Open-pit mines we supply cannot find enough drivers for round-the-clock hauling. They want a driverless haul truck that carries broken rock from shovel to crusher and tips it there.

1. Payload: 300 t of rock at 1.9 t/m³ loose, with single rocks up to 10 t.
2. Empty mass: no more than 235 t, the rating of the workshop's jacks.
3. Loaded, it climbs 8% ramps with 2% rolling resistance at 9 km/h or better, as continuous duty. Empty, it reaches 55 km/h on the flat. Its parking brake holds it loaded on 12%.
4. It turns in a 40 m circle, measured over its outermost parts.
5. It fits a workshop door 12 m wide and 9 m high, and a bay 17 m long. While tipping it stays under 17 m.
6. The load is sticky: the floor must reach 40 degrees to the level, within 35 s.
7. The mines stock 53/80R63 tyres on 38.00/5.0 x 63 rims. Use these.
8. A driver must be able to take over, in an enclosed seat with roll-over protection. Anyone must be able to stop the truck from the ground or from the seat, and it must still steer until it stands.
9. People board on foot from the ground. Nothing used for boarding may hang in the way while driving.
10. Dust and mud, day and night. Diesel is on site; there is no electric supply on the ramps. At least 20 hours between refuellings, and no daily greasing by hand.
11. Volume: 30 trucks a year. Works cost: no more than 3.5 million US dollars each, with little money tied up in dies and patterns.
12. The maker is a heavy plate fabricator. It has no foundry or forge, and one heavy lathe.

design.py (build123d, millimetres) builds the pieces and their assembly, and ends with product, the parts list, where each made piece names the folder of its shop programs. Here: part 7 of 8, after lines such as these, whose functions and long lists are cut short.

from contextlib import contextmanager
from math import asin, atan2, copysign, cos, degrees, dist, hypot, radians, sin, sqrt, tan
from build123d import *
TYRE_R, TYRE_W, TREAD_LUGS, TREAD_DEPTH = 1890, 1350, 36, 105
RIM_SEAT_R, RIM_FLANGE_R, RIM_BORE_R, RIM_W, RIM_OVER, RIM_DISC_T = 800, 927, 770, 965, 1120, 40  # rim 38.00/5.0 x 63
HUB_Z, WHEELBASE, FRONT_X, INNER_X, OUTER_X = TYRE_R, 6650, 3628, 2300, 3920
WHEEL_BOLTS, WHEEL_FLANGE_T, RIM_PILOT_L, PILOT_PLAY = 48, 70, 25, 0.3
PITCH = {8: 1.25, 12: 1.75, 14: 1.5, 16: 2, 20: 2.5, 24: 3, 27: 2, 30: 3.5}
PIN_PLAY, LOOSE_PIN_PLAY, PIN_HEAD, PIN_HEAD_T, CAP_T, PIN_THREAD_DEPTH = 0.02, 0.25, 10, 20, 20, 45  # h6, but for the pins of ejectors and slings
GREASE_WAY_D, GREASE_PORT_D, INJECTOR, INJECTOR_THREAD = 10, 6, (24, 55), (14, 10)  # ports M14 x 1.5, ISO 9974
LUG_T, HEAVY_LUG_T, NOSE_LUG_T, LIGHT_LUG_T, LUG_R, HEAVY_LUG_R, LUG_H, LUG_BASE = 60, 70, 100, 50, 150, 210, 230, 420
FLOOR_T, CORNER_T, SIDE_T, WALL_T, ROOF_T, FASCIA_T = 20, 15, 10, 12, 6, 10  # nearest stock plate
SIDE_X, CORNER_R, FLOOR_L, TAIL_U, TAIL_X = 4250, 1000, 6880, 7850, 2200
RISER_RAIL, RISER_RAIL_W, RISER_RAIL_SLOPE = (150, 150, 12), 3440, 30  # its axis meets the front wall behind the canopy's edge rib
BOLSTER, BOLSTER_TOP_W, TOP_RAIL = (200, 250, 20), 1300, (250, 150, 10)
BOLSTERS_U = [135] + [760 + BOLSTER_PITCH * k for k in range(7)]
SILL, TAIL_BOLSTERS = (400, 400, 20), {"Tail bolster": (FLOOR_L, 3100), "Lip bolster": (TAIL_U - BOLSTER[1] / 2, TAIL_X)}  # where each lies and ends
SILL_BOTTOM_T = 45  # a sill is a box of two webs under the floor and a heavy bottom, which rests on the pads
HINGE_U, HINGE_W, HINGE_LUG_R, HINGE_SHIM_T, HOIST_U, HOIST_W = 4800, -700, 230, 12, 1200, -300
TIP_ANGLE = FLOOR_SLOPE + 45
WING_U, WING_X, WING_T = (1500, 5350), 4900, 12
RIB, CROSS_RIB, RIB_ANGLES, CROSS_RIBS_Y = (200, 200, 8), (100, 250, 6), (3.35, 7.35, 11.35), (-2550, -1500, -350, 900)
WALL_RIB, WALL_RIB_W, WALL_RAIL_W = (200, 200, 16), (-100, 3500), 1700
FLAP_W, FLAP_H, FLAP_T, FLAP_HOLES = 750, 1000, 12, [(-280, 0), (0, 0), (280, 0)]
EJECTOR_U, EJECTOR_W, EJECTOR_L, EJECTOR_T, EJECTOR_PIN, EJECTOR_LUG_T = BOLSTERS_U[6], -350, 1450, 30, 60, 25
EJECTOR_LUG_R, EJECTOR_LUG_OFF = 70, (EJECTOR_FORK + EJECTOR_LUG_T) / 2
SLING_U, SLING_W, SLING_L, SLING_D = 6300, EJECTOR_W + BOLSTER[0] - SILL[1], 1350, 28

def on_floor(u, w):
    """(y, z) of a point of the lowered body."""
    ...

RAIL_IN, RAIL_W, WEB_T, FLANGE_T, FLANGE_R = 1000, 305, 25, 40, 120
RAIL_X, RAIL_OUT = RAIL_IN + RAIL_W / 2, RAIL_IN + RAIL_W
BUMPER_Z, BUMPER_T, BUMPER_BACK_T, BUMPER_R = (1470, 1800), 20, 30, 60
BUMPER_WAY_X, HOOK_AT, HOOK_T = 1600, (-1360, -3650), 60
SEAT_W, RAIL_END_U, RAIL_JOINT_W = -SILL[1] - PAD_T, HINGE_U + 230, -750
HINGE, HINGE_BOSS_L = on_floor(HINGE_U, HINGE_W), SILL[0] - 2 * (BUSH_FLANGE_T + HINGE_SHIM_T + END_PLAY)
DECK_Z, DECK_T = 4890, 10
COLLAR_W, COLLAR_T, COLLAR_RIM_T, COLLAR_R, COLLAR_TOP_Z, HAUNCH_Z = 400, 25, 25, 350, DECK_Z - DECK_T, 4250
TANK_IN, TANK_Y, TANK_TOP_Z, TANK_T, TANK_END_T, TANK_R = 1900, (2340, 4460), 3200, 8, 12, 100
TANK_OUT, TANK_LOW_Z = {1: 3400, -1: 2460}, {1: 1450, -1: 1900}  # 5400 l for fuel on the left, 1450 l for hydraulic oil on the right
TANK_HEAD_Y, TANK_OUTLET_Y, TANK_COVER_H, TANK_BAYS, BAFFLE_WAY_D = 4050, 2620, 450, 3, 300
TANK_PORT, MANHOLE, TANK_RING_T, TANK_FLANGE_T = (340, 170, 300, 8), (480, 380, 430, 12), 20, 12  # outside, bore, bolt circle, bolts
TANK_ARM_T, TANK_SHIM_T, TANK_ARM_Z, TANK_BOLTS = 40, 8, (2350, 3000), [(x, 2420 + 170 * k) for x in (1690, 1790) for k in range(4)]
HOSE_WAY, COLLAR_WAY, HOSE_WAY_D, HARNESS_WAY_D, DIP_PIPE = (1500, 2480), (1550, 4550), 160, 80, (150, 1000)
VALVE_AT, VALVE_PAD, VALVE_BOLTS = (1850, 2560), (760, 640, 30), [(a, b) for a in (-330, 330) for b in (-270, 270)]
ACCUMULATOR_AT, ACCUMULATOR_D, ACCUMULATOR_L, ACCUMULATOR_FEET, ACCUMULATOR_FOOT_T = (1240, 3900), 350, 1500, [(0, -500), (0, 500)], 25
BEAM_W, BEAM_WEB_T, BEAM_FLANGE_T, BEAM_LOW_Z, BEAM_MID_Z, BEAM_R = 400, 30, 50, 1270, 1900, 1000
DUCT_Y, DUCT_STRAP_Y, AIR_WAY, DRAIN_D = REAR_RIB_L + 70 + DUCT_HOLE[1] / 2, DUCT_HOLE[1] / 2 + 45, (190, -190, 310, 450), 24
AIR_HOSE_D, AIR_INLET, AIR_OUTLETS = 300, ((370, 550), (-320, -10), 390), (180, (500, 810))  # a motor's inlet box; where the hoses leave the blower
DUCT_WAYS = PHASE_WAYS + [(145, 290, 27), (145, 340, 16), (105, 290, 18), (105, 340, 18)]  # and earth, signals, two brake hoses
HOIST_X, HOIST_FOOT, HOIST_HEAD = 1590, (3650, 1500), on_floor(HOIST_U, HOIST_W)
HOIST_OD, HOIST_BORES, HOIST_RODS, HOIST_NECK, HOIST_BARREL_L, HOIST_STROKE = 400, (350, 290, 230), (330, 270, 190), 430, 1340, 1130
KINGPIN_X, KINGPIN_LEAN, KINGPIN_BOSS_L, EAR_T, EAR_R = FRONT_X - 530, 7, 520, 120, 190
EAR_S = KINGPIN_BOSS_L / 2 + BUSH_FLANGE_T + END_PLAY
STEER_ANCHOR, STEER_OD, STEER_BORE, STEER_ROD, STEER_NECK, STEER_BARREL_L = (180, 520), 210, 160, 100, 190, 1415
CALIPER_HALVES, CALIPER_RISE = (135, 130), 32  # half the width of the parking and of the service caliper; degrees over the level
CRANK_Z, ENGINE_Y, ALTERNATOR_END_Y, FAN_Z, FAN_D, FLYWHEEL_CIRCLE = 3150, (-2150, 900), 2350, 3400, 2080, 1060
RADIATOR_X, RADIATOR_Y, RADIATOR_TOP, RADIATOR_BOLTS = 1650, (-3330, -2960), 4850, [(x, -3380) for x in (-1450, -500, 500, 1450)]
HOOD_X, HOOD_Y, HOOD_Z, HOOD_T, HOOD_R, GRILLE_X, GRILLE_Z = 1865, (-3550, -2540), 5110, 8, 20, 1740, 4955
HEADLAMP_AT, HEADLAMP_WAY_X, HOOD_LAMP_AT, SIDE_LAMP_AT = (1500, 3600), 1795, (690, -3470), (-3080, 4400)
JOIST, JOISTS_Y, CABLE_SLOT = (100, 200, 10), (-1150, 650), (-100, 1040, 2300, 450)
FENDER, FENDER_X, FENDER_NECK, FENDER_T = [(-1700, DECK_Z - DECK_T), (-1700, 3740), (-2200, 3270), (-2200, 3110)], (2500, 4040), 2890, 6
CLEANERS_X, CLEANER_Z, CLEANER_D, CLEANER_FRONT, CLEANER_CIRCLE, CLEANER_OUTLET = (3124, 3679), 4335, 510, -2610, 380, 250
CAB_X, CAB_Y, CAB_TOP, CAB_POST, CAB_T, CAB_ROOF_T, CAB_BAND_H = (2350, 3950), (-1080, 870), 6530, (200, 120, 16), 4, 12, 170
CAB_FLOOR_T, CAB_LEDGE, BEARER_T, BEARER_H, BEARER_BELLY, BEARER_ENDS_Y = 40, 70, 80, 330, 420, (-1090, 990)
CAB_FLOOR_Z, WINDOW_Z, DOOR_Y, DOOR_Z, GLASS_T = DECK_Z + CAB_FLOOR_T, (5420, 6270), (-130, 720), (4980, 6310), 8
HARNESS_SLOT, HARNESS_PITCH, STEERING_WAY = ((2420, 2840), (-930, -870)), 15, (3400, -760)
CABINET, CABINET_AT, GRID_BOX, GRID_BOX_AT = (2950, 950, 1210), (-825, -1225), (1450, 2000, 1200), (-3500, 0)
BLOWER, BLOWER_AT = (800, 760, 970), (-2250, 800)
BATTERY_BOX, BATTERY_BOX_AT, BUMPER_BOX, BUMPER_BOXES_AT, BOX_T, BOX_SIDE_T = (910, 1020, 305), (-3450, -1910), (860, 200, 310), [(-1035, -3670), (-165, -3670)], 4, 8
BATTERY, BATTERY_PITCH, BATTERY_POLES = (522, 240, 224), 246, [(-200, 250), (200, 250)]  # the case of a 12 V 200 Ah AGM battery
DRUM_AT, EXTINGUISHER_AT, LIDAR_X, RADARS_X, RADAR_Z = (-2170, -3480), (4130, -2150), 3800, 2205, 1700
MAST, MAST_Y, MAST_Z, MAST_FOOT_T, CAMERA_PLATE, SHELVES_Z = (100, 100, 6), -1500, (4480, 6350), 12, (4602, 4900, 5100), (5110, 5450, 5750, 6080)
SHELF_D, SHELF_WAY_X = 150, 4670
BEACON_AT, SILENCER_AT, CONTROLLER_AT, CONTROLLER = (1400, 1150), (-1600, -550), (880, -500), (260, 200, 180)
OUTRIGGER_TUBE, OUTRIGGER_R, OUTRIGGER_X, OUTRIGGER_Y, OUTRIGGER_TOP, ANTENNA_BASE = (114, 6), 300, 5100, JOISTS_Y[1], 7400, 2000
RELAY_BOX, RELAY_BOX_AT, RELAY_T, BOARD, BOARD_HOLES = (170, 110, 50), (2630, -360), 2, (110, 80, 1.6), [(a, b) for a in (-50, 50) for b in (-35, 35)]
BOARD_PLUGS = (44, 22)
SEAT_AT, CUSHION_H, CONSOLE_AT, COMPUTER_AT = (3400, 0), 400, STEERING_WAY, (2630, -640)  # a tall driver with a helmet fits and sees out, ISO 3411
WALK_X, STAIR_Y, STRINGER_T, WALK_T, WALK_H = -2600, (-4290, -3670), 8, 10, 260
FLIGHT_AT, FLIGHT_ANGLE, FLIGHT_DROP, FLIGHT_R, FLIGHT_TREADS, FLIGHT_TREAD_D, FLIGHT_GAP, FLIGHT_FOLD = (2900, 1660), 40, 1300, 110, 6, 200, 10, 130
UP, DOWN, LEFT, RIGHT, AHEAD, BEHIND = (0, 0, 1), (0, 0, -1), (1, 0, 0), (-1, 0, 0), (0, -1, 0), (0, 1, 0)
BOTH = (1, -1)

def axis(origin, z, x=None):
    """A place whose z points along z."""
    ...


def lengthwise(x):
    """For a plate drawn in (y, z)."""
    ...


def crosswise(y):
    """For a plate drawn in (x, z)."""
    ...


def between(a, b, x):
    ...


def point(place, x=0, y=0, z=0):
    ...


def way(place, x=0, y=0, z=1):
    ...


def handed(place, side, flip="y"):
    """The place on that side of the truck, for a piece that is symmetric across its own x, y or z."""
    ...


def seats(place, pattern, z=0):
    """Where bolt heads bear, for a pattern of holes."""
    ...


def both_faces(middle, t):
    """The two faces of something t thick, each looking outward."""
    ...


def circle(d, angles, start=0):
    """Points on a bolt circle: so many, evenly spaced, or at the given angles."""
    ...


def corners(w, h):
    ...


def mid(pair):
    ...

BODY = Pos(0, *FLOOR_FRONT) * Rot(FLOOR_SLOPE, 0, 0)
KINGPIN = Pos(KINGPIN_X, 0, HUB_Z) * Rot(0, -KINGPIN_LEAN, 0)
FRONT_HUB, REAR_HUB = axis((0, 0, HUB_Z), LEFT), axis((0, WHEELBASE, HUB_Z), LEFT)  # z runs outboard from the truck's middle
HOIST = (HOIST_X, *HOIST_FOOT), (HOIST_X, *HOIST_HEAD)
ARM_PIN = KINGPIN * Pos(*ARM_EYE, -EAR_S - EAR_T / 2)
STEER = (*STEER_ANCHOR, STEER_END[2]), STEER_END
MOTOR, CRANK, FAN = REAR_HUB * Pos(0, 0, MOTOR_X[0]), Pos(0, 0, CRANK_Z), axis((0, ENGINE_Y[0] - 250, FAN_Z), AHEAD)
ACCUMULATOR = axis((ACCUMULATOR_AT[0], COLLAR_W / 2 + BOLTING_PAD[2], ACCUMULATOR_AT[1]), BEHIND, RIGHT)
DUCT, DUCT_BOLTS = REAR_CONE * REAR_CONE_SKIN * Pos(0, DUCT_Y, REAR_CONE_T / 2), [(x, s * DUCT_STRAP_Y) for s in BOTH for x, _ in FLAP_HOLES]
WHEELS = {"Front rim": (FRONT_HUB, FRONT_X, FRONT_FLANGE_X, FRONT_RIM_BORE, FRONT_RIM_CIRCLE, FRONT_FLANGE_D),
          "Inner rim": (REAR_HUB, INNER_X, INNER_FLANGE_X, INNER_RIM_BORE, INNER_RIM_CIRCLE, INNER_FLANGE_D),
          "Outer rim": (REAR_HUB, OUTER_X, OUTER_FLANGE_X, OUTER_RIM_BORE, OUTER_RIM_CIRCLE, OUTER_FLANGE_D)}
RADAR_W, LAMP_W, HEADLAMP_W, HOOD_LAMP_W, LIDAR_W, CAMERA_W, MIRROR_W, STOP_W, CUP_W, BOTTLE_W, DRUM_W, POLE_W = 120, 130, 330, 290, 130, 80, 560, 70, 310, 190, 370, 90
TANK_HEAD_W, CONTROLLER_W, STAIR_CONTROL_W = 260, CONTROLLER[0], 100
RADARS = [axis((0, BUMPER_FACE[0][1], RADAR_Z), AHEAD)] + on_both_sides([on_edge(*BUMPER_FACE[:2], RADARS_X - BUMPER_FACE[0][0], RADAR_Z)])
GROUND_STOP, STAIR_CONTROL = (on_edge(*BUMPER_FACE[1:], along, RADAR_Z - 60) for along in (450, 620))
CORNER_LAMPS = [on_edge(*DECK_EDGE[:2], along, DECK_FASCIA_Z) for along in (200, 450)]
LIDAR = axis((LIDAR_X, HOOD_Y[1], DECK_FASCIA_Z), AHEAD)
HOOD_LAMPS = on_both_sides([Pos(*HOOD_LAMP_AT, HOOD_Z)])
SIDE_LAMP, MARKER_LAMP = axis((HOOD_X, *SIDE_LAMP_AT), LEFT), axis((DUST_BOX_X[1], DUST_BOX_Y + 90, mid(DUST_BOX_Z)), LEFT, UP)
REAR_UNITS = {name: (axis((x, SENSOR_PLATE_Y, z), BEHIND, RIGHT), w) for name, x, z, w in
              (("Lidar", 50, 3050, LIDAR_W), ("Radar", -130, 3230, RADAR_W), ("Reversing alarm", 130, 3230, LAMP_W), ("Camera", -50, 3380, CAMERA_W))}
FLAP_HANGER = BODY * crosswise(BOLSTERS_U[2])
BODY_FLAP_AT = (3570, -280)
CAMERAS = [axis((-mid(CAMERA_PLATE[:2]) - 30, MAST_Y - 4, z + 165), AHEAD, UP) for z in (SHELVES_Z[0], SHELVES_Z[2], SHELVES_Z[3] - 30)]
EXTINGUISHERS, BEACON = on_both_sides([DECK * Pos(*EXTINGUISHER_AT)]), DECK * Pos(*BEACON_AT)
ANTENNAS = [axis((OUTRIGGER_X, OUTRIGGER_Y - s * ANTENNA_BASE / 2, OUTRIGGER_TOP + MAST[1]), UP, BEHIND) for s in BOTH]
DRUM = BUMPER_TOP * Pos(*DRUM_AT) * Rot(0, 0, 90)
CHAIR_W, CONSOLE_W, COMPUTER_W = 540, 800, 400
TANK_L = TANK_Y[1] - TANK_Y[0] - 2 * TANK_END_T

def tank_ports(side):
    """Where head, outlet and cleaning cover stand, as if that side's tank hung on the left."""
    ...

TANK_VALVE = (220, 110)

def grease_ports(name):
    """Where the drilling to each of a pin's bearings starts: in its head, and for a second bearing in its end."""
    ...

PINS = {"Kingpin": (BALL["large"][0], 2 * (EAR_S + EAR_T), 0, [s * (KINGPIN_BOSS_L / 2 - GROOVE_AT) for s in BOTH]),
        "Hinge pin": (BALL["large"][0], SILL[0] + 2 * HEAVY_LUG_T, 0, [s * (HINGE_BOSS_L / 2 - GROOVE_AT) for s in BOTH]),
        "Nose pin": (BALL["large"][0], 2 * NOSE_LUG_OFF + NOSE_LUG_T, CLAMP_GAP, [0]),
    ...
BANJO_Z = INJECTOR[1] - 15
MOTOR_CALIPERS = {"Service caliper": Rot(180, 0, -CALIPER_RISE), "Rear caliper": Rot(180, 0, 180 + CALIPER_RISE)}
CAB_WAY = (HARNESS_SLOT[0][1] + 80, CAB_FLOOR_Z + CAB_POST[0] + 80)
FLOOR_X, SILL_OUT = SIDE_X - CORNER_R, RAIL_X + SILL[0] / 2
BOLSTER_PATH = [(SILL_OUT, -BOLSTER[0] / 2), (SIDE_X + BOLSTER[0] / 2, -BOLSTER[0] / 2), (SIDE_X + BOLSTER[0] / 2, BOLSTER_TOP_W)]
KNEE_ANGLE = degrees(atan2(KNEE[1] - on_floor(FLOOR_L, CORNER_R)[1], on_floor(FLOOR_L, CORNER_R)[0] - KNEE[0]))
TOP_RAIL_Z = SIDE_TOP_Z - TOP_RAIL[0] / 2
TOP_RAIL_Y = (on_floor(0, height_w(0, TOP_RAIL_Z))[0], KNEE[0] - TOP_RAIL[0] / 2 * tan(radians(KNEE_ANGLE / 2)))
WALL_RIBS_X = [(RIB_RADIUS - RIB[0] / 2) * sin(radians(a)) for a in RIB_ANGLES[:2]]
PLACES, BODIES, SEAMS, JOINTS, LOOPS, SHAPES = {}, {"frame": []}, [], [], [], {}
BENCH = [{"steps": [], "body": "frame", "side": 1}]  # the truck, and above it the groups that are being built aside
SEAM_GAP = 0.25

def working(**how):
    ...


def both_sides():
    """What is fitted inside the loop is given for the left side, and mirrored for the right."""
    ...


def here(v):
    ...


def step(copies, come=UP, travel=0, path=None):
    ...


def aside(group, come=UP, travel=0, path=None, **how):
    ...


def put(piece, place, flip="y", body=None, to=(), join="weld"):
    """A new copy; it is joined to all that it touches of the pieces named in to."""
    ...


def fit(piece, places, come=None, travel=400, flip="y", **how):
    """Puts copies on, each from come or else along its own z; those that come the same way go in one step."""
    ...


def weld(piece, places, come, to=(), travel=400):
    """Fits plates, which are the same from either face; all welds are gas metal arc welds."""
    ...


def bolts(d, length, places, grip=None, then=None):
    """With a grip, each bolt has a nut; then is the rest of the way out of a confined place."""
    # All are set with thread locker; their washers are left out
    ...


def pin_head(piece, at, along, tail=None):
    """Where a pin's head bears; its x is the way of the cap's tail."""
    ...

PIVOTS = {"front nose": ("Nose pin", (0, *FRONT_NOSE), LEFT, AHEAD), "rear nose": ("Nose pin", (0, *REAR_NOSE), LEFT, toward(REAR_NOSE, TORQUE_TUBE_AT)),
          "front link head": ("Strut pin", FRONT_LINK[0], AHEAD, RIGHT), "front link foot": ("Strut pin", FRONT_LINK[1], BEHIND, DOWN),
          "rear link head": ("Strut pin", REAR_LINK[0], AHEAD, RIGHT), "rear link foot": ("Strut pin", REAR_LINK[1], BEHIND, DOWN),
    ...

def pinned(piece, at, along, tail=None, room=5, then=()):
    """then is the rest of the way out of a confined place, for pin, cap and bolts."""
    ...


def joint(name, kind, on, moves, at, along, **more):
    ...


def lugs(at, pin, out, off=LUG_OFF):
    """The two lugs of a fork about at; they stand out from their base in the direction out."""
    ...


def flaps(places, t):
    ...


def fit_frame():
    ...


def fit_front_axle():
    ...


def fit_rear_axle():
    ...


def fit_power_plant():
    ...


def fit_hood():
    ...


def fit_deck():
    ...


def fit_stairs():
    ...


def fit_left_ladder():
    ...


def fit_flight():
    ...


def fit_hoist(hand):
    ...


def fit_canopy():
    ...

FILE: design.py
def fit_body():
    down, up, ahead, outside = way(BODY, 0, 0, -1), way(BODY), way(BODY, 0, -1, 0), SIDE_X + TOP_RAIL[1] / 2
    ejector, wall = (mid((INNER_X, OUTER_X)), EJECTOR_U, EJECTOR_W), -WALL_T - RIB[0] / 2
    sling, rows, deep = [(RAIL_X, u, SLING_W) for u in (SLING_U, SLING_U + SLING_L)], BOLSTERS_U + [u for u, _ in TAIL_BOLSTERS.values()], [BODY * crosswise(u) for u in BOLSTERS_U[1:]]
    with aside("body", UP, 2500, body="body"):
        weld("Body floor", BODY * Pos(0, 0, FLOOR_T / 2), up)
        fit("Middle bolster", [BODY * axis((SILL[0] / 2 - RAIL_X, u, -BOLSTER[0] / 2), LEFT, UP) for u in rows], down, to=("Body floor", "Sill web"))
        for _ in both_sides():
            weld("Sill web", [BODY * lengthwise(RAIL_X + s * (SILL[0] - SILL[2]) / 2) for s in BOTH], down, "Body floor")
            weld("Sill bottom", BODY * Pos(RAIL_X, 0, SILL_BOTTOM_T / 2 - SILL[1]), down, "Sill web")
            fit("Sill cap", BODY * axis((RAIL_X, TAIL_U, (SILL[2] - SILL[1]) / 2), BEHIND), to=("Body floor", "Sill web", "Sill bottom"))  # the low end stays open and drains
            for name, (u, end) in TAIL_BOLSTERS.items():
                fit(name, BODY * axis((SILL_OUT, u, -BOLSTER[0] / 2), LEFT, UP), down, to=("Body floor", "Sill web"))
                fit("Bolster cap", BODY * axis((end, u, -BOLSTER[0] / 2), LEFT, UP), to=name)
            weld("Body corner", BODY * axis((FLOOR_X, FLOOR_L / 2, CORNER_R), AHEAD, DOWN), LEFT, "Body floor")
            weld("Body side", BODY * lengthwise(SIDE_X - SIDE_T / 2), LEFT, "Body corner")
            weld("Bolster", [BODY * crosswise(u) for u in BOLSTERS_U], LEFT, ("Body floor", "Body corner", "Sill web"))
            weld("Haunch web", deep, down, ("Bolster", "Sill web"))
            fit("Bolster cap", [BODY * Pos(BOLSTER_PATH[-1][0], u, BOLSTER_TOP_W) for u in BOLSTERS_U[1:] if not WING_U[0] < u < WING_U[1]], to="Bolster")
            fit("Corner post", BODY * axis((outside, BOLSTERS_U[0], BOLSTER_TOP_W), UP, BEHIND), LEFT, to=("Body side", "Bolster"))
            fit("Top rail", axis((outside, TOP_RAIL_Y[0], TOP_RAIL_Z), BEHIND, UP), LEFT, to=("Body side", "Corner post"))
            fit("Tail rail", Pos(outside, TOP_RAIL_Y[1], TOP_RAIL_Z) * Rot(-KNEE_ANGLE, 0, 0) * axis((0, 0, 0), BEHIND, UP), LEFT, to=("Body side", "Top rail"))
            fit("Riser rail", Pos(outside, *on_floor(0, RISER_RAIL_W)) * Rot(-RISER_RAIL_SLOPE, 0, 0) * axis((0, 0, 0), BEHIND, UP), LEFT, to=("Body side", "Top rail", "Front wall"))
            weld("Rock wing", BODY * Pos(0, 0, BOLSTER_TOP_W + WING_T / 2), LEFT, ("Body side", "Bolster"))
            weld("Stay", [BODY * axis((SIDE_X + BOLSTER[0], u, BOLSTER_TOP_W), BEHIND) for u in BOLSTERS_U[3:7]], LEFT, ("Bolster", "Rock wing"))
            weld("Hinge lug", [BODY * place for place in lugs((RAIL_X, HINGE_U, HINGE_W), LEFT, DOWN, (SILL[0] + HEAVY_LUG_T) / 2)], down, ("Sill web", "Sill bottom", "Body floor", "Bolster", "Middle bolster"))
            weld("Hoist head lug", [BODY * place for place in lugs((HOIST_X, HOIST_U, HOIST_W), LEFT, DOWN)], down, ("Body floor", "Bolster"))
            weld("Ejector lug", [BODY * place for place in lugs(ejector, LEFT, DOWN, EJECTOR_LUG_OFF)], down, "Bolster")
            weld("Ejector lug", [BODY * place for at in sling for place in lugs(at, LEFT, DOWN, EJECTOR_LUG_OFF)], down, "Sill bottom")
            weld("Flap hanger", FLAP_HANGER, down, "Bolster")
        weld("Middle web", deep, down, ("Middle bolster", "Sill web", "Sill bottom"))
        weld("Bolster flange", deep, down, ("Bolster", "Sill bottom", "Haunch web", "Middle web"))
        weld("Front wall", BODY * crosswise(-WALL_T / 2), ahead, ("Body floor", "Body corner", "Body side", "Sill web"))
        fit("Wall rib", [BODY * Pos(s * x, wall, WALL_RIB_W[0]) for x in WALL_RIBS_X for s in BOTH], ahead, to="Front wall")
        fit("Middle wall rail", BODY * axis((RIB[0] / 2 - WALL_RIBS_X[0], wall, WALL_RAIL_W), LEFT), ahead, to=("Front wall", "Wall rib"))
        for _ in both_sides():
            fit("Side wall rail", BODY * axis((WALL_RIBS_X[0] + RIB[0] / 2, wall, WALL_RAIL_W), LEFT), ahead, to=("Front wall", "Wall rib"))
        fit_canopy()
    joint("tip", "hinge", "frame", "body", (0, *HINGE), RIGHT, range=[0, TIP_ANGLE])
    for hand in both_sides():
        at, name = tuple(point(BODY, *ejector)), hand + " rock ejector"
        fit("Rock ejector", axis(at, LEFT, DOWN), DOWN, 150, body=name)
        joint(name, "ball", "body", name, at, (BENCH[-1]["side"], 0, 0), slack=True)
        with working(body="body"):
            pinned("Ejector pin", at, LEFT)
            fit("Body sling", BODY * axis(sling[0], LEFT), down, 150)
            for end in sling:
                pinned("Ejector pin", tuple(point(BODY, *end)), LEFT)
            fit("Hinge shim", both_faces(axis((RAIL_X, *HINGE), LEFT), SILL[0]), BEHIND, 600)
            pinned(*PIVOTS["hinge"])
            pinned(*PIVOTS["hoist head"], then=[(0, 240, 40)])
            flaps([FLAP_HANGER * Pos(*BODY_FLAP_AT, FASCIA_T / 2)], FASCIA_T)

def fit_tank(hand):
    """Fuel on the left, hydraulic oil on the right."""
    side = BENCH[-1]["side"]
    tub, top, end, baffle = (f"{'Tank' if side > 0 else 'Oil tank'} {name}" for name in ("tub", "top", "end", "baffle"))
    with aside(hand + " tank", LEFT, 500):
        weld(tub, crosswise(mid(TANK_Y)), UP)
        weld(baffle, [crosswise(TANK_Y[0] + TANK_END_T + TANK_L * k / TANK_BAYS) for k in range(1, TANK_BAYS)], UP, tub, TANK_TOP_Z - TANK_LOW_Z[side])
        weld(top, Pos(mid((TANK_IN, TANK_OUT[side])), mid(TANK_Y), TANK_TOP_Z - TANK_T / 2), UP, (tub, baffle))
        for y, s in zip(TANK_Y, (-1, 1)):
            weld(end, crosswise(y - s * TANK_END_T / 2), (0, s, 0), (tub, top))
        *ports, manhole = tank_ports(side)
        fit("Port ring", ports, to=(tub, top))
        fit("Manhole ring", manhole, to=tub)
        for name, place, size in zip(("Tank head", "Tank valve", "Tank cover"), tank_ports(side), (TANK_PORT, TANK_PORT, MANHOLE)):
            fit(name, place * Pos(0, 0, TANK_RING_T), travel=DIP_PIPE[1] + 50)
            bolts(12, 30, seats(place, circle(*size[2:]), TANK_RING_T + TANK_FLANGE_T))
    fit("Tank shim", [crosswise(y + s * (TANK_END_T + TANK_SHIM_T / 2)) for y, s in zip(TANK_Y, BOTH)], UP, TANK_TOP_Z - TANK_ARM_Z[0], "z")
    bolts(30, 60, [axis((x, y, z), (0, s, 0)) for y, s in zip(TANK_Y, (-1, 1)) for x, z in TANK_BOLTS])


def fit_wheels(hand):
    for name, (hub, x, flange_x, _, bolt_circle, _) in WHEELS.items():
        with working(body=f"{hand} {'front' if hub is FRONT_HUB else 'rear'} wheel"):
            step([put("Tyre", hub * Pos(0, 0, x)), put(name, hub * Pos(0, 0, x))], LEFT, TYRE_W + max(OUTER_X - x, 0))
            bolts(30, 100, seats(hub, circle(bolt_circle, WHEEL_BOLTS), flange_x + WHEEL_FLANGE_T + RIM_DISC_T))


def fit_truck():
    fit_frame()
    fit_front_axle()
    fit_rear_axle()
    fit_power_plant()
    fit_hood()
    fit_deck()
    fit_left_ladder()
    fit_stairs()
    fit_flight()
    for hand in both_sides():
        fit_hoist(hand)
        fit_tank(hand)
    fit_body()
    for hand in both_sides():
        fit_wheels(hand)


def placed(piece, shape):
    copies = [place * shape for place in PLACES[piece]]
    SHAPES.update({f"{piece}-{k + 1}": copy for k, copy in enumerate(copies)})
    return copies


def joins():
    """Each seam of the plan, for the copies that touch."""
    boxes, found = {copy: shape.bounding_box(optimal=False) for copy, shape in SHAPES.items()}, {}
    for copy, body, piece, join in SEAMS:
        for other in BODIES[body]:
            if other != copy and other.rsplit("-", 1)[0] == piece and (other, copy) not in found:
                a, b = boxes[copy], boxes[other]
                if max(*(a.min - b.max), *(b.min - a.max)) < SEAM_GAP and SHAPES[copy].distance_to(SHAPES[other]) < SEAM_GAP:
                    found[copy, other] = join
    return [[*pair, join] for pair, join in found.items()]


# ================================================================ cables and hoses
# Their cleats, the units' own glands and the edge strips of the long slots are left out
POWER, EARTH, WIRE, HOSE, PIPE = "#d9641e rubber", "#8fa32a rubber", "black rubber", "#26272a rubber", "blackened steel"
BEND = 3.3  # radius in diameters


def cable(d, finish, *route):
    """Laid straight from corner to corner. A body's name leads on to that body by a free loop, from the corner before it to the corner after it."""
    runs, through = [("frame", [])], []
    for item in route:
        runs.append((item, [])) if isinstance(item, str) else runs[-1][1].append(Vector(here(item)))
    for body, nodes in runs:
        headings = [(b - a).normalized() for a, b in zip(nodes, nodes[1:])]
        marks = [(nodes[0], headings[0])] if nodes else []
        for node, a, b in zip(nodes[1:], headings, headings[1:]):
            reach = BEND * d * tan(radians(a.get_angle(b)) / 2)
            marks += [(node - a * reach, a), (node + b * reach, b)]
        through += [[body, tuple(at), tuple(heading)] for at, heading in marks + [(node, headings[-1]) for node in nodes[-1:]]]
    return {"d": d, "finish": finish, "through": through}


CABINET_BACK, CABINET_RIGHT, CABINET_LEFT = CABINET_AT[1] + CABINET[1] / 2, CABINET_AT[0] - CABINET[0] / 2, CABINET_AT[0] + CABINET[0] / 2
TRAY_Z, UNDER_DECK_Z, OVER_ALTERNATOR_Z, DROP_Y, BETWEEN_RAILS_Z = 5050, 4630, 4000, 2480, 2970


def from_cabinet(x, y=CABLE_SLOT[1], z=OVER_ALTERNATOR_Z, layer=0):
    """From the back of the drive cabinet down through the deck; a second layer lies so far over and behind the first."""
    return (x, CABINET_BACK, TRAY_Z + layer), (x, y + layer, TRAY_Z + layer), (x, y + layer, z + layer)


def into_rear_axle(x, z, hole):
    """Between the rails over the air hoses, by a loop to its hole in the duct cover, and on through the axle's air inlet."""
    lane, along, _ = hole
    lower = DUCT_WAYS[0][1] - along
    return (x, 4300, z), "rear axle", point(DUCT, lane, along, 80), point(DUCT, lane, along, -110 - 0.6 * lower), (lane, 5950, HUB_Z + 230 - lower)


def power_cables():
    grids = GRID_BOX_AT[0] + GRID_BOX[0] / 2
    found = [cable(45, POWER, *from_cabinet(x, 1000, 3970, layer), (x, 1350, 3970 + layer)) for x in (-60, 0, 60) for layer in (0, 55)]
    found += [cable(25, EARTH, *from_cabinet(110, 1000, 3970), (110, 1350, 3970))]
    found += [cable(45, POWER, (CABINET_RIGHT, y, z), (grids, y, z)) for y in (-930, -850) for z in (5100, 5180, 5260)]
    found += [cable(25, EARTH, (CABINET_RIGHT, -890, 5000), (grids, -890, 5000))]
    found += [cable(30, POWER, (-2100, CABINET_BACK, 4980), (-2100, BLOWER_AT[1] - BLOWER[1] / 2, 4980))]
    cores = [(40, POWER, 395 + 45 * k, layer) for layer in (50, 0) for k in range(3)] + [(25, EARTH, 350, 0), (14, WIRE, 350, 50)]
    for _ in both_sides():
        for hole, (d, finish, x, layer) in zip(DUCT_WAYS, cores):
            y, z = DROP_Y + layer, BETWEEN_RAILS_Z + layer
            gland, end = hole[0] + 105, 2360 + layer
            found.append(cable(d, finish, *from_cabinet(x, layer=layer), (x, y, OVER_ALTERNATOR_Z + layer), (x, y, z), *into_rear_axle(x, z, hole),
                               (gland, 6300, end), (gland, WHEELBASE - 170, end)))
    return found


def low_voltage_cables():
    x0, post = BATTERY_BOX_AT[0], BATTERY_BOX_AT[1] + 1.5 * BATTERY_PITCH + BATTERY[1] / 4 + 10
    found = [cable(22, finish, (x0 + x, post, DECK_Z + z), (x0 + x, y, DECK_Z + z), (CABINET_RIGHT, y, DECK_Z + z)) for (x, z), y, finish in zip(BATTERY_POLES, (-1260, -1300), (WIRE, "red rubber"))]
    found += [cable(d, finish, *from_cabinet(x, 900), (x, 560, OVER_ALTERNATOR_Z), (x, 560, CRANK_Z + 560)) for d, finish, x in ((22, "red rubber", 150), (22, WIRE, 200), (16, WIRE, -150))]
    found += [cable(16, WIRE, *from_cabinet(610), (610, 1850, OVER_ALTERNATOR_Z), (1465, 1850, OVER_ALTERNATOR_Z), (1465, 1850, VALVE_AT[1] - 40))]
    (x, y), half, z = CONTROLLER_AT, CONTROLLER[1] / 2, DECK_Z + 60
    found += [cable(12, WIRE, (CABINET_LEFT, y - 300, z), (x, y - 300, z), (x, y - half, z)),
              cable(12, WIRE, (x, y + half, z), (x, y + 200, z), (615, y + 500, z), (615, 900, z), (635, 900, 4100), (635, 1830, 4100), (1520, 1830, 4100), (1520, 1830, VALVE_AT[1] - 40))]
    for _ in both_sides():
        for x, lane, u, w, edge in ((545, 820, RAIL_END_U + 40, -900, LAMP_W), (565, 850, BOLSTERS_U[2] + 20, SEAT_W + 6, CAMERA_W + 60)):
            found.append(cable(10, WIRE, *from_cabinet(x), (x, DROP_Y, OVER_ALTERNATOR_Z), (lane, DROP_Y, 3000), point(BODY, lane, u - 300, -520), point(BODY, lane, u, w), point(BODY, RAIL_X - edge / 2, u, w)))
        x = tank_ports(BENCH[-1]["side"])[0].position.X + TANK_HEAD_W / 2 - 5
        found.append(cable(10, WIRE, *from_cabinet(585), (585, 2200, OVER_ALTERNATOR_Z), (585, 2200, 3700), (x + 100, 2250, 3600), (x + 100, 2400, 3300),
                           (x + 100, TANK_HEAD_Y, 3300), (x, TANK_HEAD_Y, 3300)))
    for k, (place, _) in enumerate(REAR_UNITS.values()):
        x, lane, (across, _, z) = 240 + 20 * k, 700 + 20 * k, place.position
        found.append(cable(10, WIRE, *from_cabinet(x, 1100, 4120), (x, DROP_Y + 100, 4120), (lane, DROP_Y + 100, 3000), point(BODY, lane, 4300, -520), (across, 7550, 3640), (across, 7800, z), place.position))
    (relay_x, relay_y), (plug_x, plug_y), board = RELAY_BOX_AT, BOARD_PLUGS, CAB_FLOOR_Z + 25
    (x, y), half, socket, console = COMPUTER_AT, COMPUTER_W / 2, CAB_FLOOR_Z + 120, CONSOLE_AT[0] - CONSOLE_W / 2

    def into_cab(k):
        lane, across, deck = CAB_WAY[0] + 12 * k, CAB_Y[0] - 300 - 15 * k, DECK_Z + 10
        return (CABINET_LEFT, across, socket), (800, across, socket), (800, across, deck), (lane, across, deck), (lane, CAB_Y[0] - 100, CAB_WAY[1]), (lane, y - 100, CAB_WAY[1])

    found += [cable(14, WIRE, *into_cab(-1), (CAB_WAY[0] - 12, y - 100, socket), (x + half, y - 100, socket)),
              cable(12, WIRE, *into_cab(1), (CAB_WAY[0] + 12, relay_y + 140, board + 20), (relay_x - 160, relay_y + 140, board + 20), (relay_x - 160, relay_y + plug_y, board),
                    (relay_x - plug_x, relay_y + plug_y, board)),
              cable(8, WIRE, (x - 160, y + 150, board), (x - 160, relay_y - plug_y, board), (relay_x - plug_x, relay_y - plug_y, board)),
              cable(8, WIRE, (console + 100, CONSOLE_AT[1] + 120, board), (console + 100, relay_y - 120, board), (relay_x + 200, relay_y - 120, board),
                    (relay_x + 200, relay_y - plug_y, board), (relay_x + plug_x, relay_y - plug_y, board)),
              cable(12, WIRE, (console, y - 60, socket - 50), (x + half, y - 60, socket - 50))]
    return found


def harness():
    """Lamps and sensors; their leads gather under the deck and rise side by side through the cab's floor."""
    z, bumper = UNDER_DECK_Z, mid(BUMPER_Z)

    def behind(place, depth):
        return place.position, point(place, z=-depth)

    def out_of_bumper(x, dz):
        return (x, -3200, bumper + dz), (x, -2800 - dz, bumper + dz), (x, -2800 - dz, z)

    def fascia(place):
        at = point(place, z=-120)
        return place.position, at, (at.X, at.Y, z)

    def on_side(s):
        lamp, hood_lamp, front, marker = HEADLAMP_AT[0] + HEADLAMP_W / 2, HOOD_LAMPS[0].position, HOOD_Y[0] - 40, point(MARKER_LAMP, 0, -55, 35)
        leads = [(10, [*behind(RADARS[1], 150), (BUMPER_WAY_X + 20, -3350, bumper), *out_of_bumper(BUMPER_WAY_X + 20, 0)]),
                 (8, [(lamp, front, HEADLAMP_AT[1]), (HEADLAMP_WAY_X, front, HEADLAMP_AT[1]), (HEADLAMP_WAY_X, -2800, HEADLAMP_AT[1]), (1660, -2800, z)]),
                 (8, [*behind(SIDE_LAMP, 100), (1675, -2780, z)]),
                 (8, [*behind(HOOD_LAMPS[0], 150), (hood_lamp.X, -2800, HOOD_Z - 150), (hood_lamp.X, -2800, z)]),
                 (12, fascia(LIDAR)), (8, [marker, marker + Vector(20, 130, 0), (marker.X + 20, marker.Y + 130, z)]), *[(8, fascia(place)) for place in CORNER_LAMPS]]
        return [(d, [(s * x, y, h) for x, y, h in route]) for d, route in leads]

    def camera(k, place):
        x, y, h = point(place, 0, -45, 70)
        lane = MAST_Y - 4 - SHELF_D / 2 + 14 * (k - 1)
        return 8, [(x, lane, h), (-SHELF_WAY_X, lane, h), (-SHELF_WAY_X, lane, 4540), (-4400 + 20 * k, lane, 4540), (-4400 + 20 * k, -1750, z)]

    def through_collar(x, y):
        return (x, y, z), (x, 350, 4550), (x, -1500, 4550), (x, -1650, z)

    def antenna(k, place):
        x, y, h = point(place, 0, 24, 30)
        down, lane = OUTRIGGER_Y + 70 + 15 * k, x - 50
        back = BEARER_ENDS_Y[1] + 50 - 15 * k
        return 8, [(x, y, h), (lane, y, h), (lane, down, h), (lane, down, 4540), (4400, down, 4540), (4150, back, z), *through_collar(1510 + 80 * k, back)]

    beacon = 8, [BEACON.position, (*BEACON_AT, z), (BEACON_AT[0], 790, z), *through_collar(1550, 790)]
    leads = [camera(k, place) for k, place in enumerate(CAMERAS)] + on_side(-1)[::-1] + [antenna(0, ANTENNAS[0]), beacon, antenna(1, ANTENNAS[1])]
    leads += [(10, [*behind(RADARS[0], 300), (0, -3360, bumper), (BUMPER_WAY_X - 20, -3360, bumper), *out_of_bumper(BUMPER_WAY_X - 20, 0)]),
              (8, [*behind(STAIR_CONTROL, 200), (BUMPER_WAY_X, -3300, bumper - 20), *out_of_bumper(BUMPER_WAY_X, -20)]),
              (8, [(FLIGHT_AT[0] - 40, y, FLIGHT_AT[1]) for y in (STAIR_Y[1] + 300, -2850)] + [(1640, -2850, FLIGHT_AT[1]), (1640, -2850, z)])] + on_side(1)
    found = []
    for k, (d, route) in enumerate(leads):
        x, slot = HARNESS_SLOT[0][0] + 30 + HARNESS_PITCH * k, mid(HARNESS_SLOT[1])
        y = -1850 - HARNESS_PITCH * (k if tuple(route[-1])[0] < x else len(leads) - k)
        found.append(cable(d, WIRE, *route, (tuple(route[-1])[0], y, z), (x, y, z), (x, slot, z), (x, slot, CAB_FLOOR_Z + 120), (x, COMPUTER_AT[1] - 150, CAB_FLOOR_Z + 120)))
    x, slot, board = HARNESS_SLOT[0][0] + 12, mid(HARNESS_SLOT[1]), CAB_FLOOR_Z + 25
    plug_x, plug_y = (at + out for at, out in zip(RELAY_BOX_AT, BOARD_PLUGS))
    found.append(cable(8, WIRE, *behind(GROUND_STOP, 200), (BUMPER_WAY_X, -3350, bumper + 20), *out_of_bumper(BUMPER_WAY_X, 20)[:2], (BUMPER_WAY_X, -2820, z - 30), (BUMPER_WAY_X, -2300, z - 30),
                       (x, -2300, z - 30), (x, slot, z - 30), (x, slot, board + 20), (x - 55, slot + 80, board + 20), (x - 55, plug_y + 160, board), (plug_x + 120, plug_y + 160, board),
                       (plug_x + 120, plug_y, board), (plug_x, plug_y, board)))
    found.append(cable(8, WIRE, point(DRUM, 85, 0, 850), (DRUM_AT[0], -2900, 2650), (-HOOD_X - 20, -2450, 2650), (-HOOD_X - 20, -2450, z - 60), (-1000, -2300, z - 60), (-1000, -1300, z - 60),
                       (-40, -1300, 4380), (-40, 400, 4380), (-195, 950, 4380), *from_cabinet(-195, 950)[1::-1]))
    return found


def hoses():
    y0, z0 = VALVE_AT
    face, pump, head = RAIL_OUT + VALVE_PAD[2] + 240, ALTERNATOR_END_Y, TANK_HEAD_W / 2 - 5
    (fuel_x, y1, fuel_z), (oil_x, _, oil_z) = (point(handed(tank_ports(s)[1], s), z=TANK_RING_T + TANK_VALVE[1]) for s in BOTH)
    exhaust_y, exhaust_z = SILENCER_AT[1], COLLAR_TOP_Z - 240
    oil = [cable(140, HOSE, (oil_x, y1, oil_z), (oil_x, y1, 1290), (0, pump + 170, 1290), (0, pump + 170, CRANK_Z - 180)),
           cable(76, HOSE, (180, pump + 400, CRANK_Z), (600, pump + 400, CRANK_Z), (900, 2600, 3300), (1850, 2600, 3300), (1850, 2000, 3300), (1850, 2000, z0 - 150), (face, 2000, z0 - 150)),
           cable(38, HOSE, (130, pump + 640, CRANK_Z), (650, pump + 640, CRANK_Z), (850, 2650, 3420), (1720, 2650, 3420), (1720, 1820, 3420), (1720, 1820, z0 - 150), (face, 1820, z0 - 150)),
           cable(100, HOSE, (face, 1650, z0 - 150), (1950, 1650, z0 - 150), (1950, 2200, 1600), (oil_x, 2200, 1600), (oil_x, 2150, 3310), (oil_x, TANK_HEAD_Y - head, 3310))]
    oil += [cable(12, HOSE, (x, y0 - 290, z0 - 230), (x, -900, z0 - 230), (x, -2600, 1700 + dz), (FLIGHT_AT[0], -2600, FLIGHT_AT[1] + dz), (FLIGHT_AT[0], STAIR_Y[1] + 300, FLIGHT_AT[1] + dz))
            for x, dz in ((1380, -20), (1420, 20))]
    for a, b in corners(26, 26):  # the steering unit's supply, return, left and right
        (x, y), lane, through, under, port = STEERING_WAY, COLLAR_WAY[0] + 1.5 * b, COLLAR_WAY[1] - 2 * a, 4495 - a, z0 - 160 - 3 * a
        oil.append(cable(22, HOSE, (x + a, y + b, CAB_FLOOR_Z), (x + a, y + b, under), (lane, y + b, under), (lane, -400, through), (lane, 1150 - 2 * a, through),
                         (1540 + b, 1150 - 2 * a, port), (1540 + b, y0 - 290, port)))
    supply = (fuel_x - TANK_VALVE[0] / 2, y1, fuel_z + 45), (665, y1, fuel_z + 45), (665, 2300, 1700), (665, 2300, 3050)
    spill = (fuel_x - head, TANK_HEAD_Y, 3275), (2150, TANK_HEAD_Y, 3275), (2150, 2300, 3275), (2000, 2300, 3385)
    fuel = [cable(25, HOSE, *start, (1030, 2300, z + 130), (1030, 750, z + 130), (880, 500, z), (565, 500, z)) for start, z in ((supply, 3225), (spill, 3255))]
    coolant = [cable(150, HOSE, (1300, RADIATOR_Y[1], 4450), (1300, -2350, 4450), (900, -1830, 4160), (260, -1830, 4090)),
               cable(150, HOSE, (-1400, RADIATOR_Y[1], 2600), (-1400, -1800, 2600), (-430, -1800, 2600))]
    exhaust = [cable(280, PIPE, (-220, -1000, CRANK_Z + 720), (-420, -950, 4430), (SILENCER_AT[0] + 600, exhaust_y - 100, exhaust_z - 10)),
               cable(280, PIPE, (SILENCER_AT[0] - 650, exhaust_y, exhaust_z), (-3950, exhaust_y, exhaust_z), (-4330, exhaust_y, 4470))]
    found = [*oil, *fuel, *coolant, *exhaust]
    for hand in both_sides():
        s = BENCH[-1]["side"]

        def from_valve(y, x):
            """Down from the valve block, and for the right side across under the rails."""
            port, low = s * (1465 - 20 * s), 1700 + x % 100 - 20 * (1 - s)
            return (port, y, z0 - 260), (port, y, low), (x, y, low)

        for x, y in zip(CLEANERS_X, (-1500, -600)):
            corner = [(x, -600, CLEANER_Z), (2000, -600, 4110)] if y == -600 else [(x, -930, CLEANER_Z), (2000, -930, 4110), (1200, y, 4110)]
            found.append(cable(200, HOSE, (x, FENDER[0][0] + 60, CLEANER_Z), *corner, (600, y, 4110)))
        x, y, z = RAIL_IN - AIR_HOSE_D / 2 - 5, BLOWER_AT[1] + AIR_OUTLETS[0], DECK_Z + AIR_OUTLETS[1][s > 0]
        cover, knee_at = point(DUCT, *AIR_WAY[:2], FLAP_T / 2), Vector(AIR_WAY[0], 5850, HUB_Z + mid(AIR_INLET[1]))
        found.append(cable(AIR_HOSE_D, HOSE, (s * (BLOWER_AT[0] + BLOWER[0] / 2), y, z), (x, y, z), (x, y, 2130), (x, 3050, 2650), (560, 3500, 2670), "rear axle",
                           cover + (cover - knee_at).normalized() * 250, knee_at, (knee_at.X, WHEELBASE - AIR_INLET[0][1], knee_at.Z)))
        barrel_place = between(*HOIST, LEFT)
        for k in range(2):
            x = HOSE_WAY[0] + 70 * k - 35
            port, y, z = point(barrel_place, 70 * k - 35, 35 - HOIST_OD / 2, HOIST_NECK), 2090 - 70 * k, HOSE_WAY[1]
            start = [(x, y0 + 290, z)] if s > 0 else [*from_valve(y, x), (x, y, z)]
            found.append(cable(60, HOSE, *start, (x, 2570, z), (port.X, 2610, 2150), (port.X, 2640, 2060), f"{hand} hoist barrel", port + Vector(0, -40, -50), port))
        for k, d in enumerate((25, 25, 8)):
            x, port = 500 + 40 * k, point(between(*STEER, UP), STEER_OD / 2, 0, 300 + 60 * k)
            found.append(cable(d, HOSE, *from_valve(1600 + 45 * k, x), (x, 1600 + 45 * k, 1950), f"{hand} steering cylinder", port + Vector(0, 0, 90), port))
        for k, y in enumerate((1, -1)):
            x = 850 + 30 * k
            found.append(cable(16, HOSE, *from_valve(1750 + 30 * k, x), (x, 1300, 2150), "front axle", (1000, 330 + 30 * k, 1870), (1500, 330 + 30 * k, 1870), (2450, 330 + 30 * k, 2150), (2650, 0, 2350 + 30 * k),
                               f"{hand} knuckle", (3050, 0, 2420 + 30 * k), (3250, 0, 2420 + 30 * k), (3500, y * 350, 2420), (3500, y * 600, 2200), (3500, y * 600, HUB_Z + 175)))
            x = 600 + 30 * k
            caliper = MOTOR * list(MOTOR_CALIPERS.values())[k] * Pos(400, -y * CALIPER_HALVES[1 - k], 240 + 40 * k)
            found.append(cable(16, HOSE, *from_valve(1850 + 30 * k, x), (x, 1950, 2250), (x, 2700, BETWEEN_RAILS_Z - 70), (x, 3300, BETWEEN_RAILS_Z - 70), (x - 350, 3900, BETWEEN_RAILS_Z - 70),
                               *into_rear_axle(x - 350, BETWEEN_RAILS_Z - 70, DUCT_WAYS[-1 - k]),
                               (caliper.position.X, 6150, 2350), point(caliper, 0, -y * 150), caliper.position))
        port = point(ACCUMULATOR, 0, 100 - ACCUMULATOR_L / 2, ACCUMULATOR_FOOT_T + ACCUMULATOR_D)
        start = [(1480, y0 - 290, z0 - 100)] if s > 0 else [*from_valve(1950, 1480), (1480, 1380, 2150)]
        found.append(cable(38, HOSE, *start, (1480, 1380, z0 - 100), (1480, 1380, port.Z), (port.X, 900, port.Z), port))
    return found

def grease_lines():
    """One supply runs from the drum through the banjo of every injector."""
    def banjo(pivot, port=0, side=1):
        x, y, z = point(pin_head(*PIVOTS[pivot]) * grease_ports(PIVOTS[pivot][0])[port], z=BANJO_Z)
        return Vector(side * x, y, z)

    def line(body, start, *route):
        """From one banjo's side to the next's."""
        *between_them, end = route
        nodes = [node for node in between_them if not isinstance(node, str)]
        ends = [at + (Vector(node) - at).normalized() * INJECTOR[0] / 2 for at, node in ((start, nodes[0]), (end, nodes[-1]))]
        return cable(10, HOSE, body, ends[0], *between_them, ends[1])

    def by(at, x=0, y=0, z=0):
        return at + Vector(x, y, z)

    nose, rear_nose, inside, outside = banjo("front nose"), banjo("rear nose"), RAIL_IN - 10, RAIL_OUT + 10
    link, link_foot, rear_link, rear_link_foot = (banjo(f"{end} link {part}") for end in ("front", "rear") for part in ("head", "foot"))
    left_foot, rear_head, rear_foot, hoist = banjo("front strut foot"), banjo("rear strut head", side=-1), banjo("rear strut foot"), banjo("hoist foot")
    found = [line("frame", point(DRUM, 85 - INJECTOR[0] / 2, 0, 790), (DRUM_AT[0], -2900, 2590), (-1900, -2850, 1420), (500, -2850, 1420), (500, -2400, 1420), by(nose, y=100), nose),
             line("frame", nose, by(nose, z=280), (-inside, nose.Y, nose.Z + 280), (-inside, -900, link.Z), (-inside, link.Y, link.Z), link),
             line("frame", hoist, by(hoist, z=-220), (rear_nose.X, rear_nose.Y, hoist.Z - 220), rear_nose),
             line("frame", rear_head, by(rear_head, y=-250, z=420), (-inside + 70, 6900, 3720), (-inside + 70, rear_link.Y, 3720), rear_link),
             line("front axle", left_foot, by(left_foot, -400), (1450, 215, BEAM_MID_Z - 50), (900, 215, BEAM_MID_Z - 50), link_foot),
             line("rear axle", rear_foot, by(rear_foot, y=-300, z=200), (rear_foot.X, 7400, 2420), (rear_foot.X, 7100, 2690), by(rear_link_foot, 100, 0, -200), rear_link_foot)]
    for hand in both_sides():
        head, foot, anchor, top, bottom, ram_head = (banjo(name) for name in ("front strut head", "front strut foot", "anchor", "rear strut head", "rear strut foot", "hoist head"))
        (king, king_end), (arm, arm_end), (hinge, hinge_end) = ((banjo(name), banjo(name, 1)) for name in ("kingpin", "arm", "hinge"))
        link, knuckle, back = banjo("front link head", side=BENCH[-1]["side"]), f"{hand} knuckle", BEAM_W / 2 + 10
        found += [line("frame", link, by(link, 80, -40, 170), (inside, -280, link.Z + 180), (inside, -280, 3000), (1250, -215, 3050), (1560, -215, 3900), (1750, -100, 3950), by(head, -200), head),
                  line("frame", head, by(head, -60, 80, -40), "front axle", by(foot, -60, 80, 40), foot),
                  line("front axle", foot, (foot.X, back, foot.Z - 150), (foot.X, back, 1950), (1400, back, 1800), (anchor.X, back, anchor.Z), anchor),
                  line("front axle", foot, by(foot, 260, 0, -120), by(foot, 300, -270, -120), by(foot, 450, -270, -80), by(foot, 470, -270, 20), knuckle, point(KINGPIN, -60, 0, EAR_S + EAR_T + PIN_HEAD_T + BANJO_Z), king),
                  line(knuckle, king, by(king, y=-260), by(king_end, y=-260), king_end),
                  line(knuckle, king_end, point(KINGPIN, -200, 0, -EAR_S - EAR_T - BANJO_Z), point(ARM_PIN, 230, -400, -EAR_T / 2 - 10), arm_end + Vector(way(KINGPIN, 200, 0, 0)), arm_end),
                  line(knuckle, arm_end, *(at + Vector(way(KINGPIN, 120, 120, 0)) for at in (arm_end, arm)), arm),
                  line("frame", head, by(head, -150, 0, -100), (1700, 235, 3900), (outside + 100, 235, 2900), (outside, 500, 2920), (outside, 2270, 2920), (outside, 2270, 1550),
                       (hoist.X, 2900, 1550), hoist),
                  line("frame", hoist, by(hoist, y=250, z=150), (hoist.X, 4100, 2100), (outside, 4300, 2200), (outside, 4550, 2300), (outside, 5750, 3150), (outside, 6800, 3600), "body", by(hinge, y=-100, z=-100), hinge),
                  line("body", hinge, by(hinge, y=440, z=250), by(hinge_end, y=440, z=250), hinge_end),
                  line("body", hinge, point(BODY, hinge.X, HINGE_U - 350, -SILL[1] - 40), point(BODY, ram_head.X, HOIST_U + 600, -SILL[1] - 40), point(BODY, ram_head.X, HOIST_U + 200, -SILL[1] - 40), ram_head),
                  line("body", hinge_end, by(hinge_end, y=45, z=35), "frame", by(top, z=100), top),
                  line("frame", top, by(top, y=100, z=-50), "rear axle", by(bottom, y=100, z=50), bottom)]
    return found


def cables():
    return power_cables() + low_voltage_cables() + harness() + hoses() + grease_lines()


# ================================================================ what the pieces are
CREAM, GREY, BLACK = "#d9d2b8 paint", "#3b3e42 paint", "#1e1f21 paint"
PLATE, WEAR_PLATE = "structural steel S355", "wear steel 450 HB"
MATERIALS = {**dict.fromkeys(("Body floor", "Body corner", "Body side", "Front wall"), WEAR_PLATE), **dict.fromkeys((*PINS, "Stair pin", "Stub axle"), "alloy steel 42CrMo4"),
             **dict.fromkeys(("Front hub", "Rear hub"), "ductile iron GJS-600"), "Bush": "phosphor bronze", "Mud flap": "rubber", "Duct cover": "rubber", "Stop board": "FR4"}
FINISHES = {**dict.fromkeys(("Grille slat", "Mullion", "Mullion cover", "Headlamp bracket", "Mast", "Mast foot", "Camera plate", "Camera shelf", "Mirror hoop", "Mirror strip"), GREY),
            **dict.fromkeys(("Battery tray", "Battery box front", "Battery box back", "Battery lid"), "#ececec paint"),
            **dict.fromkeys((*PINS, "Stair pin", "Front sleeve", "Front shim", "Rear shim", "Hinge shim", "Tank shim", "Nose collar", "Small spacer", "Medium spacer", "Large spacer"), "steel"),
            "Bush": "bronze", "Mud flap": "#8b8884 rubber", "Duct cover": "black rubber", "Stop board": "green plastic"}


def threads(d, depth, places):
    return [{"male": False, "d": d, "pitch": PITCH[d], "from": tuple(place.position), "to": tuple(point(place, z=-depth))} for place in places]


def unit(name, parts, finish=CREAM, material="mild steel S235"):
    """A bought unit: each of its parts with its mass in kg and, if it has any, its tapped holes."""
    return {piece: {"bought": name, "finish": finish, "material": material, "grams": round(1000 * kg), **({"threads": tapped_holes[0]} if tapped_holes else {})}
            for piece, kg, *tapped_holes in parts}
